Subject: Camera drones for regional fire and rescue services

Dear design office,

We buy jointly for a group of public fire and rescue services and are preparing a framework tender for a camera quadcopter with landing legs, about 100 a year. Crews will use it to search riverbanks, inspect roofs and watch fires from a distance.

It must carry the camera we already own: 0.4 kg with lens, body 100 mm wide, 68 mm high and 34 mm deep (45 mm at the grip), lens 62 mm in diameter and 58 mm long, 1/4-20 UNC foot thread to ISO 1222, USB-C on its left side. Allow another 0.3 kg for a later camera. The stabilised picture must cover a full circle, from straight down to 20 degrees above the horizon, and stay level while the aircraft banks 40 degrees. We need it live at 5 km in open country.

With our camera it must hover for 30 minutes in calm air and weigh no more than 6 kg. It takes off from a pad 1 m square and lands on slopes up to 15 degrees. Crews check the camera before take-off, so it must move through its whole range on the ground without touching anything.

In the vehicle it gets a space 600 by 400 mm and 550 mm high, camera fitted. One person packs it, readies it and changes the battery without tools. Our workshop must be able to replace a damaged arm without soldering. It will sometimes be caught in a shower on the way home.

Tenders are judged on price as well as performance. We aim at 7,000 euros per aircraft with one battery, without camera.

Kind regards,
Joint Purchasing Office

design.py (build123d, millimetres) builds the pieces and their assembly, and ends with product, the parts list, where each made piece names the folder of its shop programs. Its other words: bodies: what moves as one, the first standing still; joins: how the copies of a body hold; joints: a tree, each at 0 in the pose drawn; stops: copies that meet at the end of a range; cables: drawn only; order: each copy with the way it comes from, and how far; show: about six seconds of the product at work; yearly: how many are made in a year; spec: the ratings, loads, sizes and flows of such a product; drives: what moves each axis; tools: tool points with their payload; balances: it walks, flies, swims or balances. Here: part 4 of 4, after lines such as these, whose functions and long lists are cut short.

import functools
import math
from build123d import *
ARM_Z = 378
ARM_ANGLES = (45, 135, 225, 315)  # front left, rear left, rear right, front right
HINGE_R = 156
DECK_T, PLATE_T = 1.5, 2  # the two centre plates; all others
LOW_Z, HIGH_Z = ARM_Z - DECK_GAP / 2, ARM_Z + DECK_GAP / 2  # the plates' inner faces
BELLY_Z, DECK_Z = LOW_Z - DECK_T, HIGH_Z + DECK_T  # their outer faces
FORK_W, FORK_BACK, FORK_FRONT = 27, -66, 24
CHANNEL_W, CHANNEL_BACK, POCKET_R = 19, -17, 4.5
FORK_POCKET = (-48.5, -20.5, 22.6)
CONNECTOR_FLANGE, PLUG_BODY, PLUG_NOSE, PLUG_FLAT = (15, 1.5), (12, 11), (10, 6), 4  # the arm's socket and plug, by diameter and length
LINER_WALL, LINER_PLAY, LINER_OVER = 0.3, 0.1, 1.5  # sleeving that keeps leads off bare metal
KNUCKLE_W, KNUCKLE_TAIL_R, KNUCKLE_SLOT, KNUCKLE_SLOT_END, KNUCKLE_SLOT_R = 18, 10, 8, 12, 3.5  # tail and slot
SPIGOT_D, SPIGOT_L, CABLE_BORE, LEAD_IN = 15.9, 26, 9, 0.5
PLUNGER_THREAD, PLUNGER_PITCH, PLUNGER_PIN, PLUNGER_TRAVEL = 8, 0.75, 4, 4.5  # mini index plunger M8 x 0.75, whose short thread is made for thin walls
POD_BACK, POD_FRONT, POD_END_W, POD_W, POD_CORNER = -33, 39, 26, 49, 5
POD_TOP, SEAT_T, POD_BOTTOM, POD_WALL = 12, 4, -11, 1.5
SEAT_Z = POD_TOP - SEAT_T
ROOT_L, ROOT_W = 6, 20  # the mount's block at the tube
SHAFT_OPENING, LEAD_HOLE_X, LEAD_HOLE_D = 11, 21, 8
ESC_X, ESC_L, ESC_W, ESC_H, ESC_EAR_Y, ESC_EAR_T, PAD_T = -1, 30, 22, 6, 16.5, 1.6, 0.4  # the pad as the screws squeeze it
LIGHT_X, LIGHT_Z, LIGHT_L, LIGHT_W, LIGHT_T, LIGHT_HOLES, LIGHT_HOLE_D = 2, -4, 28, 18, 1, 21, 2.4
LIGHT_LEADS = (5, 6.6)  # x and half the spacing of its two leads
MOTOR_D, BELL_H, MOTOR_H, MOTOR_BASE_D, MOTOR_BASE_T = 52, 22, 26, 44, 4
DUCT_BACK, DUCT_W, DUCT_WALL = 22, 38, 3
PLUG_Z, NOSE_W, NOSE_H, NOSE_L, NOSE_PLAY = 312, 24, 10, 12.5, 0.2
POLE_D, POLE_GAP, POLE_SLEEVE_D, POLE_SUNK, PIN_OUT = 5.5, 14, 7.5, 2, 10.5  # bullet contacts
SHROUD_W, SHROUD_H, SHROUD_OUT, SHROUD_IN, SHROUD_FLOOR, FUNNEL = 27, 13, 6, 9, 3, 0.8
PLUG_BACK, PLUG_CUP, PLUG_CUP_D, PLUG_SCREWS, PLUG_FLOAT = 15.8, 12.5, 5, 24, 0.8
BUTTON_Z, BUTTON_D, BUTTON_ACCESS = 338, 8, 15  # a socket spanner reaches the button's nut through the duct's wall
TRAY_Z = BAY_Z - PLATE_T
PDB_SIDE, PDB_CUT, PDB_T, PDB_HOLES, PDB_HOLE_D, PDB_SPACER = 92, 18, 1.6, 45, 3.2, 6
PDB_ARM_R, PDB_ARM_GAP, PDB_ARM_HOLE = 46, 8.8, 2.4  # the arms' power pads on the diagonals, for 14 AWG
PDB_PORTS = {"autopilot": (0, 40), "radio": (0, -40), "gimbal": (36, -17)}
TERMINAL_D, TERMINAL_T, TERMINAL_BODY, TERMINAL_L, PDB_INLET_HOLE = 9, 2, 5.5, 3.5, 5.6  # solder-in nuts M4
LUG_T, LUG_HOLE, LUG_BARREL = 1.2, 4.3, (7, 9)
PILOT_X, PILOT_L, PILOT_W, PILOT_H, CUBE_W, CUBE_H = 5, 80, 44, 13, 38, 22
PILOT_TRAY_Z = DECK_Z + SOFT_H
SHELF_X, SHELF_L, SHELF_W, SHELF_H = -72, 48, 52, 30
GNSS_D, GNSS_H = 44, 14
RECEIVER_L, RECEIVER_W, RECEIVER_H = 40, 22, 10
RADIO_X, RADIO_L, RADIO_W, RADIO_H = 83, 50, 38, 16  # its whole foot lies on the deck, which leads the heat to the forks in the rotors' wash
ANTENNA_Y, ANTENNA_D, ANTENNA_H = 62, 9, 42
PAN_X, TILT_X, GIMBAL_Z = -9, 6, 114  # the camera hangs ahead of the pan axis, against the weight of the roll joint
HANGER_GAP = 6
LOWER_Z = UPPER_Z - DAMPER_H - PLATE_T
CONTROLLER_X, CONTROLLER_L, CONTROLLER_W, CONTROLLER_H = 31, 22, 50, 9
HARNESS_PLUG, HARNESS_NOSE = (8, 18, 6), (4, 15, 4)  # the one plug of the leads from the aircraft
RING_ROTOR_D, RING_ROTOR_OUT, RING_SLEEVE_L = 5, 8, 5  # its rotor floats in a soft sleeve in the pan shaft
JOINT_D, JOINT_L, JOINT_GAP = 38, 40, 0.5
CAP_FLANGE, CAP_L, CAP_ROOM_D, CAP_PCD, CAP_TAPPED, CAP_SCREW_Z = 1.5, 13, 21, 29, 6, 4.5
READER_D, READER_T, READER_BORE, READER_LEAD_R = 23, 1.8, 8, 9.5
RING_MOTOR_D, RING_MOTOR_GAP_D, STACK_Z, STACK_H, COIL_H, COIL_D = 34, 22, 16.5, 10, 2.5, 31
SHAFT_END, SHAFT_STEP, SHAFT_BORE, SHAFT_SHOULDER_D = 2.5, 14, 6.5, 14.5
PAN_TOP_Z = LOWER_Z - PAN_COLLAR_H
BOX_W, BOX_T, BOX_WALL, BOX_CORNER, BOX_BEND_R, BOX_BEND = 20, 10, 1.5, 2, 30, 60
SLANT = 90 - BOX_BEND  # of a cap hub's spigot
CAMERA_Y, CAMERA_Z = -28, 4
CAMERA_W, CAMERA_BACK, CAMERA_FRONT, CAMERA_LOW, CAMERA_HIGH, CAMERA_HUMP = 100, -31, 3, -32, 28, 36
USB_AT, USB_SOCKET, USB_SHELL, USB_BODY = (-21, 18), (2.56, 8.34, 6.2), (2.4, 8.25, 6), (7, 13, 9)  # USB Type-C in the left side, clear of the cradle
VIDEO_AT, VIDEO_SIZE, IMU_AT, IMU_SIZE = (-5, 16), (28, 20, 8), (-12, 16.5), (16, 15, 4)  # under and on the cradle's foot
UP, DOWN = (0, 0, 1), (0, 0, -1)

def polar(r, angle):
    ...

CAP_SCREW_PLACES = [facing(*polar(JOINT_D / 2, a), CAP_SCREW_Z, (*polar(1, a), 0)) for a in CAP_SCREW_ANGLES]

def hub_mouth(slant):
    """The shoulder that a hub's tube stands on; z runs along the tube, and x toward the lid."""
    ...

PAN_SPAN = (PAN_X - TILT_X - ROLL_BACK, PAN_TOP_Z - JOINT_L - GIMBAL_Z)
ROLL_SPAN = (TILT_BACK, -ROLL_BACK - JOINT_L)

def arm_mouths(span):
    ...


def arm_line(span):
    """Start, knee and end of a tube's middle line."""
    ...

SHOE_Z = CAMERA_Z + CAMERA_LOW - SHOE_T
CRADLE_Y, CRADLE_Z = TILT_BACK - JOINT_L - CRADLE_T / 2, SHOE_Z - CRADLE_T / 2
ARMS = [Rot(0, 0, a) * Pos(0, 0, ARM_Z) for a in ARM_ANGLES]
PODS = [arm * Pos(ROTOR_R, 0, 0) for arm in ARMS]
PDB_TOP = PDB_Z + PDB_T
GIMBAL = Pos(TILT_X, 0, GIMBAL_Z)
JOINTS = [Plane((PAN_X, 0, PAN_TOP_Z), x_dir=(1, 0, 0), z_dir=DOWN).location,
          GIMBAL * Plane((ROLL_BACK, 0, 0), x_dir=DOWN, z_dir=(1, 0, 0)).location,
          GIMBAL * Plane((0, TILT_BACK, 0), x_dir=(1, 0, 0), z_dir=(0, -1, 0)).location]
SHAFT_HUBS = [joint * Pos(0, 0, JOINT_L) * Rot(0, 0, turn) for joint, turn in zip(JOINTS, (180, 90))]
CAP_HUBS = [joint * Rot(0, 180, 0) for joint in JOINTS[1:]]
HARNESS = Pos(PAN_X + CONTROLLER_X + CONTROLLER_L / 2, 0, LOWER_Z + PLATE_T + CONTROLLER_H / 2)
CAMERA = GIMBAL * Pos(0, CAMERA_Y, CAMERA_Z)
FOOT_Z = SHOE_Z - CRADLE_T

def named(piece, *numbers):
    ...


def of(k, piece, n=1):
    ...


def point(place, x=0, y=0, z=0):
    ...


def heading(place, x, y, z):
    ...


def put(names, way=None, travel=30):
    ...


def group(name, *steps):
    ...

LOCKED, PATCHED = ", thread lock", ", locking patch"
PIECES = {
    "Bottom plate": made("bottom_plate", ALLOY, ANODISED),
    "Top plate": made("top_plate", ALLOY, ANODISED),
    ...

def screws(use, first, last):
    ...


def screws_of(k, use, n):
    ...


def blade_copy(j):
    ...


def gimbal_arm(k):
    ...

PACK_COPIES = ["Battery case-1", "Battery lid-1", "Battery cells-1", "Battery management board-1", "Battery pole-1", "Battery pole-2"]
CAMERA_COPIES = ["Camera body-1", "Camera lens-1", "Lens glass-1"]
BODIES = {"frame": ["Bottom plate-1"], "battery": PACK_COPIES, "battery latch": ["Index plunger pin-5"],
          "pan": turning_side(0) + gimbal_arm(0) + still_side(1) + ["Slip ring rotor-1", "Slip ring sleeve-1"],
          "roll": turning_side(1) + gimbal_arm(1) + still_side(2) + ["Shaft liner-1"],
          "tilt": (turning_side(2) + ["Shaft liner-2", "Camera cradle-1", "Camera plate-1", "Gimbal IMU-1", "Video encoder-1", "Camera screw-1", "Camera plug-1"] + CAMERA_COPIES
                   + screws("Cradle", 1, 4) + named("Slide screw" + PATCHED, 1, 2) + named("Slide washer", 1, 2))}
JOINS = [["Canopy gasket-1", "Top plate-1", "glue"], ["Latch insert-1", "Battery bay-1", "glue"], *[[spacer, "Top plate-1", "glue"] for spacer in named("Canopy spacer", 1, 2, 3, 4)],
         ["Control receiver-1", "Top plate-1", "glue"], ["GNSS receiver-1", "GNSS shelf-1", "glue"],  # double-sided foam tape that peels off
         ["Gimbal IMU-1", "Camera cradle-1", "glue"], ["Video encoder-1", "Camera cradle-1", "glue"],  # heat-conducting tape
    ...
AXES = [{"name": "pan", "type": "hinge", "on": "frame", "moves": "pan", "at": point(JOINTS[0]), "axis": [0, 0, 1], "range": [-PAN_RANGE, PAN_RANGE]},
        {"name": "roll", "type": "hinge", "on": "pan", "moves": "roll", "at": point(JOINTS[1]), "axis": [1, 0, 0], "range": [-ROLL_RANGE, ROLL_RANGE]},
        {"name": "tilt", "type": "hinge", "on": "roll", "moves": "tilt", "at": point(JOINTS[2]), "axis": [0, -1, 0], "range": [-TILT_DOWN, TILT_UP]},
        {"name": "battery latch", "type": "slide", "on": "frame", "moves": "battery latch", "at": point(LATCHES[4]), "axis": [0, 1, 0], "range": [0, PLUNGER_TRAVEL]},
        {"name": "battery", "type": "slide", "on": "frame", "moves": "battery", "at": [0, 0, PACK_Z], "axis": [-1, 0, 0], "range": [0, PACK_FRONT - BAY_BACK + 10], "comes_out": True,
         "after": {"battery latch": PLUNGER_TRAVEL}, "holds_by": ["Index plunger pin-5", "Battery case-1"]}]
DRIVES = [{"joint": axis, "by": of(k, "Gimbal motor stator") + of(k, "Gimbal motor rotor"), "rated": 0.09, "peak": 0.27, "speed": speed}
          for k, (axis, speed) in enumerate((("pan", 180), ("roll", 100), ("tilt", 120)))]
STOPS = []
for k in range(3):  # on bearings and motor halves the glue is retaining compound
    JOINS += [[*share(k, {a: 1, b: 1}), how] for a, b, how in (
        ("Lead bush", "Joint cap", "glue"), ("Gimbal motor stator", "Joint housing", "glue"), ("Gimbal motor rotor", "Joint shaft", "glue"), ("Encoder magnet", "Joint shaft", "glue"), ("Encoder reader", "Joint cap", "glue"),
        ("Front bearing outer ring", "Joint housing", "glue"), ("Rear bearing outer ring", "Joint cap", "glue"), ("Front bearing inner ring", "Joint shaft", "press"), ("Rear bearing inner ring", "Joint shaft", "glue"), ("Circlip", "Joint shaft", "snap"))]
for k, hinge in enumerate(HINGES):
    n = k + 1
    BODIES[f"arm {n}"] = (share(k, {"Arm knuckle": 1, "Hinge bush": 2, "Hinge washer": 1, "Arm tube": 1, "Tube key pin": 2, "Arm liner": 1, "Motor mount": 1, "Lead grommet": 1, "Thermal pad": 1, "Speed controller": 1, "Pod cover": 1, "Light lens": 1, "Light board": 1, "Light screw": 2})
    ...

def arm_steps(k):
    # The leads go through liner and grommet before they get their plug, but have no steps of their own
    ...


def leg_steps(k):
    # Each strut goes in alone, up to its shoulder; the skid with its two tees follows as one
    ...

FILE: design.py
def joint_steps(k):
    n, out, back = k + 1, heading(JOINTS[k], 0, 0, 1), heading(JOINTS[k], 0, 0, -1)
    return group(
        f"joint {n}", put(f"Joint housing-{n}"), *([put(f"Stop pin-{k}", out)] if k else []), put([f"Front bearing outer ring-{n}", f"Front bearing inner ring-{n}"], out), put(f"Joint shaft-{n}", out, 45),
        put([f"Gimbal motor stator-{n}", f"Gimbal motor rotor-{n}"], back, 40), put(f"Joint cap-{n}", back),
        *[put(name, heading(JOINTS[k] * place, 0, 0, 1)) for name, place in zip(screws_of(k, "Cap", 3), CAP_SCREW_PLACES)],
        put([f"Rear bearing outer ring-{n}", f"Rear bearing inner ring-{n}"], back), *[put(f"{piece}-{n}", back) for piece in ("Preload wave washer", "Circlip", "Encoder magnet", "Encoder reader", "Lead bush")],
        *([put(f"Shaft liner-{k}", out, 45)] if k else []))


def gimbal_arm_steps(k):
    arm, (first, second) = gimbal_arm(k)[0], (SHAFT_HUBS[k] * mouth for mouth in arm_mouths((PAN_SPAN, ROLL_SPAN)[k]))
    return group(arm[:-2].lower(), put(arm), put(f"Shaft hub-{k + 1}", heading(first, *DOWN)), put(f"Cap hub-{k + 1}", heading(second, *DOWN)), put(screws_of(k, "Gimbal arm", 2), heading(SHAFT_HUBS[k], *LEFT)))


def rotor_steps():
    blades = range(8)
    return [put(named("Hub plate", 1, 2, 3, 4), UP), put(screws("Hub", 1, 8), UP), *[put([f"{piece}-{j + 1}" for j in blades], UP) for piece in ("Blade bush", "Blade washer")],
            put([blade_copy(j) for j in blades], UP), put([f"Blade wave washer-{j + 1}" for j in blades], UP), put(named("Hub cap", 1, 2, 3, 4), UP), put(screws("Blade", 1, 8), UP)]


AHEAD, ASTERN, LEFT, RIGHT = (1, 0, 0), (-1, 0, 0), (0, 1, 0), (0, -1, 0)
ORDER = [
    put("Bottom plate-1"), put(named("Foam pad", 1, 2), DOWN), put(named("Board spacer", 1, 2, 3, 4), UP), put(screws("Board", 1, 4), DOWN),
    group("board", put("Power board-1"), put(named("Board terminal", 1, 2), UP)), put("@board", UP), put(named("Board nut", 1, 2, 3, 4), UP),
    group("bay", put("Battery bay-1"), put(named("Bay insert", *range(1, 7)), UP), put(named("Bay insert", *range(7, 15)), DOWN), put(named("Bay insert", 15, 16), ASTERN, 120), put("Latch insert-1", LEFT),
          put(named("Foam pad", 3, 4), RIGHT), put(named("Foam pad", 5, 6), ASTERN), put([f"Index plunger body{LOCKED}-5", "Index plunger pin-5"], LEFT),
          put("Safety button-1", AHEAD), put("Button nut-1", ASTERN, 130),
          group("battery plug", put(["Battery plug-1"] + named("Plug pin", 1, 2)), put(named("Plug grommet", 1, 2), ASTERN), put(named("Plug sleeve", 1, 2), ASTERN)),
          put("@battery plug", ASTERN, 130), put(screws("Plug", 1, 2), ASTERN, 120)),
    put("@bay", DOWN), put(screws("Bay", 1, 6), UP), put(named("Battery lug", 1, 2), UP), put(named("Lug screw" + PATCHED, 1, 2), UP),
    *[step for k in range(4) for step in (arm_steps(k), put(f"@arm {k + 1}", UP))],
    put(named("Leg bracket", 1, 2) + named("Plate post", 1, 2), UP), put(screws("Plate", 1, 26), DOWN, 15),
    group("deck", put("Top plate-1"), put(["Data radio-1", "Control receiver-1", "Canopy gasket-1"] + named("Canopy spacer", 1, 2, 3, 4) + named("Antenna", 1, 2) + named("Soft mount", 1, 2, 3, 4) + named("Shelf post", 1, 2, 3, 4), UP),
          put(screws("Module", 5, 8) + screws("Mount", 1, 4) + screws("Deck", 1, 6), DOWN),
          group("autopilot", put("Autopilot tray-1"), put("Autopilot-1", UP), put(screws("Module", 1, 4), DOWN)), put("@autopilot", UP), put(screws("Mount", 5, 8), UP),
          put("GNSS shelf-1", UP), put(screws("Deck", 7, 10), UP), put("GNSS receiver-1", UP)),
    put("@deck", UP), put(screws("Plate", 27, 50), UP), *leg_steps(0), *leg_steps(1),
    put("Battery tray-1", DOWN, 15), put(screws("Bay", 7, 10), DOWN, 15), put(named("Hanger spacer", 1, 2, 3, 4), DOWN, 15),
    group("hanger", put("Upper damper plate-1"), put(named("Gimbal damper", 1, 2, 3, 4) + named("Anti-drop pin", 1, 2), DOWN), put(screws("Damper", 1, 4) + screws("Anti-drop", 1, 2), UP)),
    put("@hanger", DOWN, 20), put(screws("Hanger", 1, 4), DOWN),
    group("gimbal", joint_steps(0), put("@joint 1"), put("Pan collar-1", UP), put(named("Lead bush", 4, 5), UP), put("Lower damper plate-1", UP), put(screws("Collar", 1, 4), UP),
          group("slip ring", put(["Slip ring body-1", "Slip ring rotor-1"]), put("Slip ring sleeve-1", DOWN)), put("@slip ring", UP), put(screws("Slip ring", 1, 2), UP),
          put("Gimbal controller-1", UP), put(screws("Module", 9, 12), DOWN), gimbal_arm_steps(0), put("@pan arm", DOWN, 10), put(screws("Shaft hub", 1, 4), DOWN),
          group("roll frame", joint_steps(2), put("@joint 3"), gimbal_arm_steps(1), put("@roll arm", LEFT, 10), put(screws("Cap hub", 5, 8), LEFT),
                joint_steps(1), put("@joint 2", ASTERN, 10), put(screws("Shaft hub", 5, 8), AHEAD), put("Joint cover-3", AHEAD), put(screws_of(2, "Cover", 2), AHEAD),
                put("Camera cradle-1", RIGHT, 10), put(screws("Cradle", 1, 4), RIGHT), put("Gimbal IMU-1", UP, 10), put("Video encoder-1", DOWN)),
          put("@roll frame", AHEAD), put(screws("Cap hub", 1, 4), ASTERN),
          *[put(names, way) for k, way in ((0, DOWN), (1, ASTERN), (3, LEFT)) for names in (of(k, "Joint cover"), screws_of(k, "Cover", 2))]),
    put("@gimbal", DOWN, 30), put(screws("Damper", 5, 8), DOWN, 15), put(named("Anti-drop washer", 1, 2), DOWN, 15), put(screws("Anti-drop", 3, 4), DOWN, 15), put("Gimbal plug-1", AHEAD),
    put("Camera plate-1", UP, 10), put(named("Slide washer", 1, 2), DOWN, 15), put(named("Slide screw" + PATCHED, 1, 2), DOWN, 15),
    put(CAMERA_COPIES, AHEAD, 80), put("Camera screw-1", DOWN, 15), put("Camera plug-1", LEFT, 15),
    put("Canopy-1", UP, 110), put(named("Canopy washer", 1, 2, 3, 4), UP), put(named("Canopy screw" + PATCHED, 1, 2, 3, 4), UP),
    {**put(PACK_COPIES, ASTERN, 130), "aside": {"Index plunger pin-5": [0, PLUNGER_TRAVEL, 0]}}, *rotor_steps()]


def cable(d, finish, *legs):
    """A lead through legs of (body, place, point and direction, ...), each in that place's own axes."""
    return {"d": d, "finish": finish, "through": [[body, point(place, *p[:3]), heading(place, *p[3])] for body, place, *points in legs for p in points]}


def arm_cables(k):
    body, arm, pod = f"arm {k + 1}", ARMS[k], PODS[k]
    esc_in, esc_out, esc_z = ESC_X - ESC_L / 2 + 1, ESC_X + ESC_L / 2 - 1, SEAT_Z - ESC_H + 2.2
    socket, plug = HINGE_R + FORK_BACK - CONNECTOR_FLANGE[1], HINGE_R + FORK_POCKET[0] + PLUG_BODY[1]
    sx, sy = (math.copysign(1, v) for v in polar(1, ARM_ANGLES[k]))

    def through_arm(d, colour, y, z):
        return cable(d, colour, ("frame", arm, (plug, 1.5 * y, 1.5 * z, AHEAD), (HINGE_R + FORK_POCKET[1] - 2, y, z, AHEAD), (HINGE_R + CHANNEL_BACK + 2, y, z, AHEAD)),
                     (body, arm, (HINGE_R + KNUCKLE_SLOT_END - LINER_OVER, y, z, AHEAD)), (body, pod, (POD_BACK - SPIGOT_L, y, z, AHEAD), (POD_BACK + ROOT_L - 2, y, z + 1.2, AHEAD), (esc_in, 2 * y, esc_z, AHEAD)))

    leads = [cable(2.8, colour, ("frame", arm, (PDB_ARM_R, way * PDB_ARM_GAP / 2, PDB_TOP - ARM_Z, UP), (PDB_ARM_R + 11, way * 4, 5.5, AHEAD), (socket, way * 2.2, 0, AHEAD))) for way, colour in ((1, RED), (-1, BLACK))]
    leads += [cable(1.6, WHITE, ("frame", WORLD, (PILOT_X + sx * 14, sy * (PILOT_W / 2 - 2), PILOT_PORT_Z, (0, sy, 0)), (PILOT_X + sx * 15, sy * 42, DECK_Z + 4, DOWN), (sx * 42, sy * 50, ARM_Z + 6, (sx, sy * 0.5, 0))),
                    ("frame", arm, (socket, 0, 2.6, AHEAD)))]
    leads += [through_arm(2.8, RED, 1.45, 0), through_arm(2.8, BLACK, -1.45, 0), through_arm(1.6, WHITE, 0, 1.75)]
    leads += [cable(1.8, BLACK, (body, pod, (esc_out, y, esc_z - 0.8, AHEAD), (LEAD_HOLE_X, y, SEAT_Z + 2, UP), (LEAD_HOLE_X, y, POD_TOP + MOTOR_BASE_T + 0.5, UP))) for y in (-1.9, 0, 1.9)]
    return leads + [cable(0.9, colour, (body, pod, (ESC_X + 4, way * 3, SEAT_Z - ESC_H + 1, DOWN), (LIGHT_X + LIGHT_LEADS[0], way * LIGHT_LEADS[1], LIGHT_Z + LIGHT_T, DOWN))) for way, colour in ((1, RED), (-1, BLACK))]


def through_gimbal_arm(k, v, w):
    """Out of a joint's shaft and through the next arm's tube, to the lid of its cap hub; v and w are a lead's place in the bundle."""
    body, turn, (c, s) = ("pan", "roll")[k], BOX_T / 2 - 0.8, polar(1, BOX_BEND)
    knee, tangent = arm_line((PAN_SPAN, ROLL_SPAN)[k])[1], BOX_BEND_R * math.tan(math.radians(BOX_BEND / 2))
    return [(body, SHAFT_HUBS[k], (-w, v, BOX_T / 2 - turn, UP), (turn, v, knee.Z + w, AHEAD), (knee.X - tangent, v, knee.Z + w, AHEAD), (knee.X + tangent * c - w * s, v, knee.Z + tangent * s + w * c, (c, 0, s))),
            (body, CAP_HUBS[k] * hub_mouth(SLANT), (-w, -v, -HUB_LEAD_IN, DOWN)), (body, CAP_HUBS[k], (HUB_LEAD_X, v, HUB_LEAD_Z - w, ASTERN))]


def gimbal_cable(d, finish, v, w, end):
    """From the slip ring to a motor or an encoder, or through both joints to the cradle."""
    legs = [("pan", SHAFT_HUBS[0], (-w, v, RING_ROTOR_OUT - JOINT_L, UP))]
    for k, (body, joint) in enumerate((("pan", "roll"), ("roll", "tilt"))):
        legs += through_gimbal_arm(k, v, w)
        top = HUB_LEAD_Z - w
        if end == f"{joint} motor":
            return cable(d, finish, *legs, (body, CAP_HUBS[k], (5 - CAP_PCD / 2, v / 4, top, ASTERN), (-CAP_PCD / 2, 0, top - 5, DOWN), (-CAP_PCD / 2, 0, COIL_H - STACK_Z, DOWN)))
        if end == f"{joint} encoder":
            return cable(d, finish, *legs, (body, CAP_HUBS[k], (6 - READER_LEAD_R, v, top, ASTERN), (-READER_LEAD_R, v, top - 6, DOWN), (-READER_LEAD_R, v, -0.2, DOWN)))
        legs += [(body, CAP_HUBS[k], (HUB_LEAD_R, v, top, ASTERN), (w, v, HUB_LEAD_Z - HUB_LEAD_R, DOWN), (w, v, -SHAFT_END, DOWN))]
    inside, gap = CRADLE_Y - 0.5, CRADLE_Y - 6.5
    legs += [("tilt", GIMBAL, (-w, inside, v, RIGHT))]
    if end == "IMU":
        return cable(d, finish, *legs, ("tilt", GIMBAL, (-w, gap, v - 6, DOWN), (IMU_AT[0] + 4, IMU_AT[1] + 6, SHOE_Z + IMU_SIZE[2], DOWN)))
    front = VIDEO_AT[0] + VIDEO_SIZE[0] / 2
    return cable(d, finish, *legs, ("tilt", GIMBAL, (6 - w, gap, v, AHEAD), (front + 6.5, gap, v - 9, DOWN), (front + 6.5, VIDEO_AT[1] + 1, VIDEO_PORT_Z + 6.5, DOWN), (front, VIDEO_AT[1], VIDEO_PORT_Z, ASTERN), (front - 2, VIDEO_AT[1], VIDEO_PORT_Z, ASTERN)))


def camera_cable():
    """From the camera's plug to the video encoder, with slack for the slides."""
    x, y, z = USB_AT[0], CAMERA_Y + CAMERA_W / 2 + USB_BODY[2] / 2, CAMERA_Z + USB_AT[1] - USB_BODY[1] / 2
    back = VIDEO_AT[0] - VIDEO_SIZE[0] / 2
    return cable(2.4, BLACK, ("tilt", GIMBAL, (x, y, z, DOWN), (x - 12, y + 3, -8, DOWN), (back - 9, y - 3, VIDEO_PORT_Z + 9, DOWN), (back, VIDEO_AT[1], VIDEO_PORT_Z, AHEAD), (back + 2, VIDEO_AT[1], VIDEO_PORT_Z, AHEAD)))


def down_to_gimbal(x, y, lane, pin):
    """Down the duct, forward under the tray, and in a loose loop to the gimbal's plug."""
    front, low = HARNESS.position.X + HARNESS_PLUG[0], HARNESS.position.Z
    high = TRAY_Z - HANGER_GAP / 2
    return ((x, y, PLUG_Z + 12, DOWN), (x, y, PLUG_Z - 8, DOWN), (front - 8, lane, high + 8, DOWN), (front, lane, high, AHEAD),
            (front + math.hypot(pin - lane, high - low) / 2, (lane + pin) / 2, (high + low) / 2, (0, pin - lane, low - high)), (front, pin, low, ASTERN))


def down_the_nose(y):
    """From between the plates, under the power board and into the bay's duct."""
    return (52, y, ARM_Z, DOWN), (43, y, UNDER_PDB_Z, ASTERN), (40.5, y, UNDER_PDB_Z, ASTERN), (33, y, BELLY_Z - 3.5, DOWN)


def frame_cable(d, finish, *points):
    return cable(d, finish, ("frame", WORLD, *points))


WORLD, RED, BLACK, WHITE = Location(), "red rubber", "black rubber", "white plastic"
PILOT_PORT_Z, RADIO_PORT_Z, VIDEO_PORT_Z = PILOT_TRAY_Z + PLATE_T + PILOT_H / 2, DECK_Z + RADIO_H / 2, FOOT_Z - VIDEO_SIZE[2] / 2
PILOT_NOSE, PILOT_TAIL, RADIO_TAIL = PILOT_X + PILOT_L / 2 - 2, PILOT_X - PILOT_L / 2 + 2, RADIO_X - RADIO_L / 2 + 2
GIMBAL_PORT_X, GIMBAL_PORT_Z = PAN_X + CONTROLLER_X - CONTROLLER_L / 2 + 2, HARNESS.position.Z
UNDER_PDB_Z, PIGTAIL_X = LOW_Z + PDB_SPACER / 2, DUCT_BACK + PLUG_CUP
HUB_LEAD_IN, HUB_LEAD_X, HUB_LEAD_Z, HUB_LEAD_R = 5.7, 14.1, 8.1, 7  # the bundle's way through a cap hub

# Rails
#   Battery, 21.6 V (25.2 V full), 32 A hovering, 115 A peak: pack, its switch and protection -> plug -> two 8 AWG pigtails with lugs -> power board and its shunts
#     -> a 14 AWG pair to each arm's plug and through the arm, 28 A peak -> speed controller 55 A -> three phases to the motor, and a pair from its current-limited light output to the light board
#     -> 5 A fuse -> gimbal controller, 4.5 A peak -> pan motor and encoder; -> slip ring -> roll and tilt motors and encoders, IMU
#   5 V, 3 A, from the power board, with the current and voltage signals -> autopilot -> GNSS receiver, control receiver, safety button
#   12 V, 2.5 A, from the power board, 1.2 A drawn -> data radio; -> 1.5 A fuse -> gimbal's plug -> slip ring -> video encoder -> camera
# Signals
#   Autopilot outputs 1 to 4 -> speed controllers; the safety button cuts these outputs, and the pack's switch cuts all power
#   Pack's SMBus -> plug -> autopilot, which warns and lands before the cells are too hot or too low
#   Autopilot -> data radio -> two antennas; autopilot -> gimbal controller
#   Camera -> USB-C -> video encoder -> Ethernet -> slip ring -> gimbal's plug -> data radio; the camera's control comes back the same way
#   The slip ring's 24 ways: 6 for two motors, 2 for the sensors' supply, 2 for two encoders, 2 for the IMU, 2 for 12 V, 5 for Ethernet and its screen, 5 spare
CABLES = [
    *[frame_cable(5, colour, (PIGTAIL_X, way * POLE_GAP / 2, PLUG_Z + SHROUD_H / 2, UP), (PIGTAIL_X - 6, way * (POLE_GAP / 2 + 2), BUTTON_Z + 5, UP),
                  (PIGTAIL_X, way * POLE_GAP / 2, PDB_TOP + TERMINAL_T + LUG_T - LUG_BARREL[1], UP)) for way, colour in ((1, RED), (-1, BLACK))],
    *[lead for k in range(4) for lead in arm_cables(k)],
    frame_cable(2.4, RED, (*PDB_PORTS["autopilot"], PDB_TOP, UP), (2, 40, DECK_Z + 6, UP), (PILOT_X, PILOT_W / 2 - 2, PILOT_PORT_Z, RIGHT)),
    frame_cable(2.2, RED, (*PDB_PORTS["radio"], PDB_TOP, UP), (1, -39, HIGH_Z, UP), (12, -36.5, RADIO_PORT_Z, AHEAD), (RADIO_X - 12, -31, RADIO_PORT_Z, AHEAD), (RADIO_X, 2 - RADIO_W / 2, RADIO_PORT_Z, LEFT)),
    frame_cable(2.4, RED, (*PDB_PORTS["gimbal"], PDB_TOP, UP), (*PDB_PORTS["gimbal"], ARM_Z + 6, UP), (44, -16.5, DECK_Z + 1.5, AHEAD), (52, -16, ARM_Z + 6, DOWN), *down_the_nose(-15.8), *down_to_gimbal(33, -15.8, -15.8, -6)),
    frame_cable(1.6, WHITE, (PILOT_NOSE, 14, PILOT_PORT_Z, AHEAD), (RADIO_TAIL, 7, RADIO_PORT_Z, AHEAD)),
    frame_cable(1.6, WHITE, (PILOT_NOSE, -14, PILOT_PORT_Z, AHEAD), (51, -13.5, RADIO_PORT_Z, DOWN), *down_the_nose(-13.5), *down_to_gimbal(33, -13.3, -13.3, 0)),
    frame_cable(1.8, BLACK, (RADIO_TAIL, -7, RADIO_PORT_Z, ASTERN), (53.5, -9, DECK_Z + 1, DOWN), *down_the_nose(-11.6), *down_to_gimbal(36, -13.3, -11, 5)),
    frame_cable(1.4, WHITE, (PILOT_NOSE, 2, PILOT_PORT_Z, AHEAD), (51, 5, RADIO_PORT_Z, DOWN), *down_the_nose(13), (33, 13, BUTTON_Z - 1, DOWN), (33, 8, BUTTON_Z - 6, RIGHT), (33, BUTTON_D / 2 - 1, BUTTON_Z - 2.5, (0, -1, 1.5))),
    frame_cable(1.6, WHITE, (PILOT_NOSE, -2, PILOT_PORT_Z, AHEAD), (52, 2, RADIO_PORT_Z, DOWN), *down_the_nose(15.5), (34, 15.8, PLUG_Z + 6, DOWN), (PIGTAIL_X, (POLE_GAP + POLE_SLEEVE_D) / 2, PLUG_Z, RIGHT)),
    frame_cable(2, BLACK, (PILOT_TAIL, 14, PILOT_PORT_Z, ASTERN), (-44, 10, PILOT_PORT_Z + 10, UP), (SHELF_X + GNSS_D / 2 - 1, 6, DECK_Z + SHELF_H + PLATE_T + 4, ASTERN)),
    frame_cable(1.6, WHITE, (PILOT_TAIL, 0, PILOT_PORT_Z, ASTERN), (SHELF_X + RECEIVER_L / 2 - 2, 0, DECK_Z + RECEIVER_H / 2, ASTERN)),
    *[frame_cable(1.4, BLACK, (RADIO_X + 14, way * RADIO_W / 2, DECK_Z + 3, (0, way, 0)), (RADIO_X - 6, way * 36, DECK_Z + 2, (-1, way * 0.4, 0)), (ANTENNA_D / 2, way * ANTENNA_Y, DECK_Z + 3, ASTERN)) for way in (1, -1)],
    frame_cable(1.6, BLACK, (GIMBAL_PORT_X, 0, GIMBAL_PORT_Z, ASTERN), (PAN_X + CAP_PCD / 2, 0, LOWER_Z, DOWN), (PAN_X + CAP_PCD / 2, 0, PAN_TOP_Z - STACK_Z + COIL_H, DOWN)),
    frame_cable(1.2, WHITE, (GIMBAL_PORT_X, 11, GIMBAL_PORT_Z, ASTERN), (PAN_X, 8, GIMBAL_PORT_Z + 1, (-1, -0.5, 0)), (PAN_X - READER_LEAD_R, 0, LOWER_Z, DOWN), (PAN_X - READER_LEAD_R, 0, PAN_TOP_Z - 0.2, DOWN)),
    frame_cable(2.4, BLACK, (GIMBAL_PORT_X, -11, GIMBAL_PORT_Z, ASTERN), (PAN_X + 5.4, -3, GIMBAL_PORT_Z + 3, (-1, 0.5, 0))),
    *[gimbal_cable(*lead) for lead in ((1.2, BLACK, 1.55, 0.6, "roll motor"), (1, WHITE, 1.15, -0.7, "roll encoder"), (1.2, BLACK, -1.55, 0.6, "tilt motor"), (1, WHITE, 0, -0.4, "tilt encoder"),
                                       (1.8, BLACK, 0, 1.3, "video encoder"), (1, WHITE, -1.15, -0.7, "IMU"))],
    camera_cable(),
]

product = {
    "name": "SkyStar 3 camera quadcopter drone",
    "yearly": 100,
    "pieces": PIECES,
    "bodies": BODIES,
    "joins": JOINS,
    "joints": AXES,
    "stops": STOPS,
    "drives": DRIVES,
    "tools": [{"on": "Camera body-1", "at": point(CAMERA), "payload_kg": 0.3}],
    "balances": True,  # it flies
    "cables": CABLES,
    "order": ORDER,
    "show": [{"move": {**{f"rotor {n}": 720 for n in (1, 2, 3, 4)}, "tilt": -40}, "seconds": 1.5},
             {"move": {**{f"rotor {n}": 1800 for n in (1, 2, 3, 4)}, "pan": -70, "tilt": -90, "roll": 20}, "seconds": 1.5, "steady": True},
             {"move": {**{f"rotor {n}": 2880 for n in (1, 2, 3, 4)}, "pan": 70, "tilt": 20, "roll": -20}, "seconds": 1.5, "steady": True},
             {"move": {**{f"rotor {n}": 3600 for n in (1, 2, 3, 4)}, "pan": 0, "tilt": 0, "roll": 0}, "seconds": 1.5}],
    "spec": {"grams": 5800, "volts": 21.6, "watts": 700, "run_hours": 0.5},
}
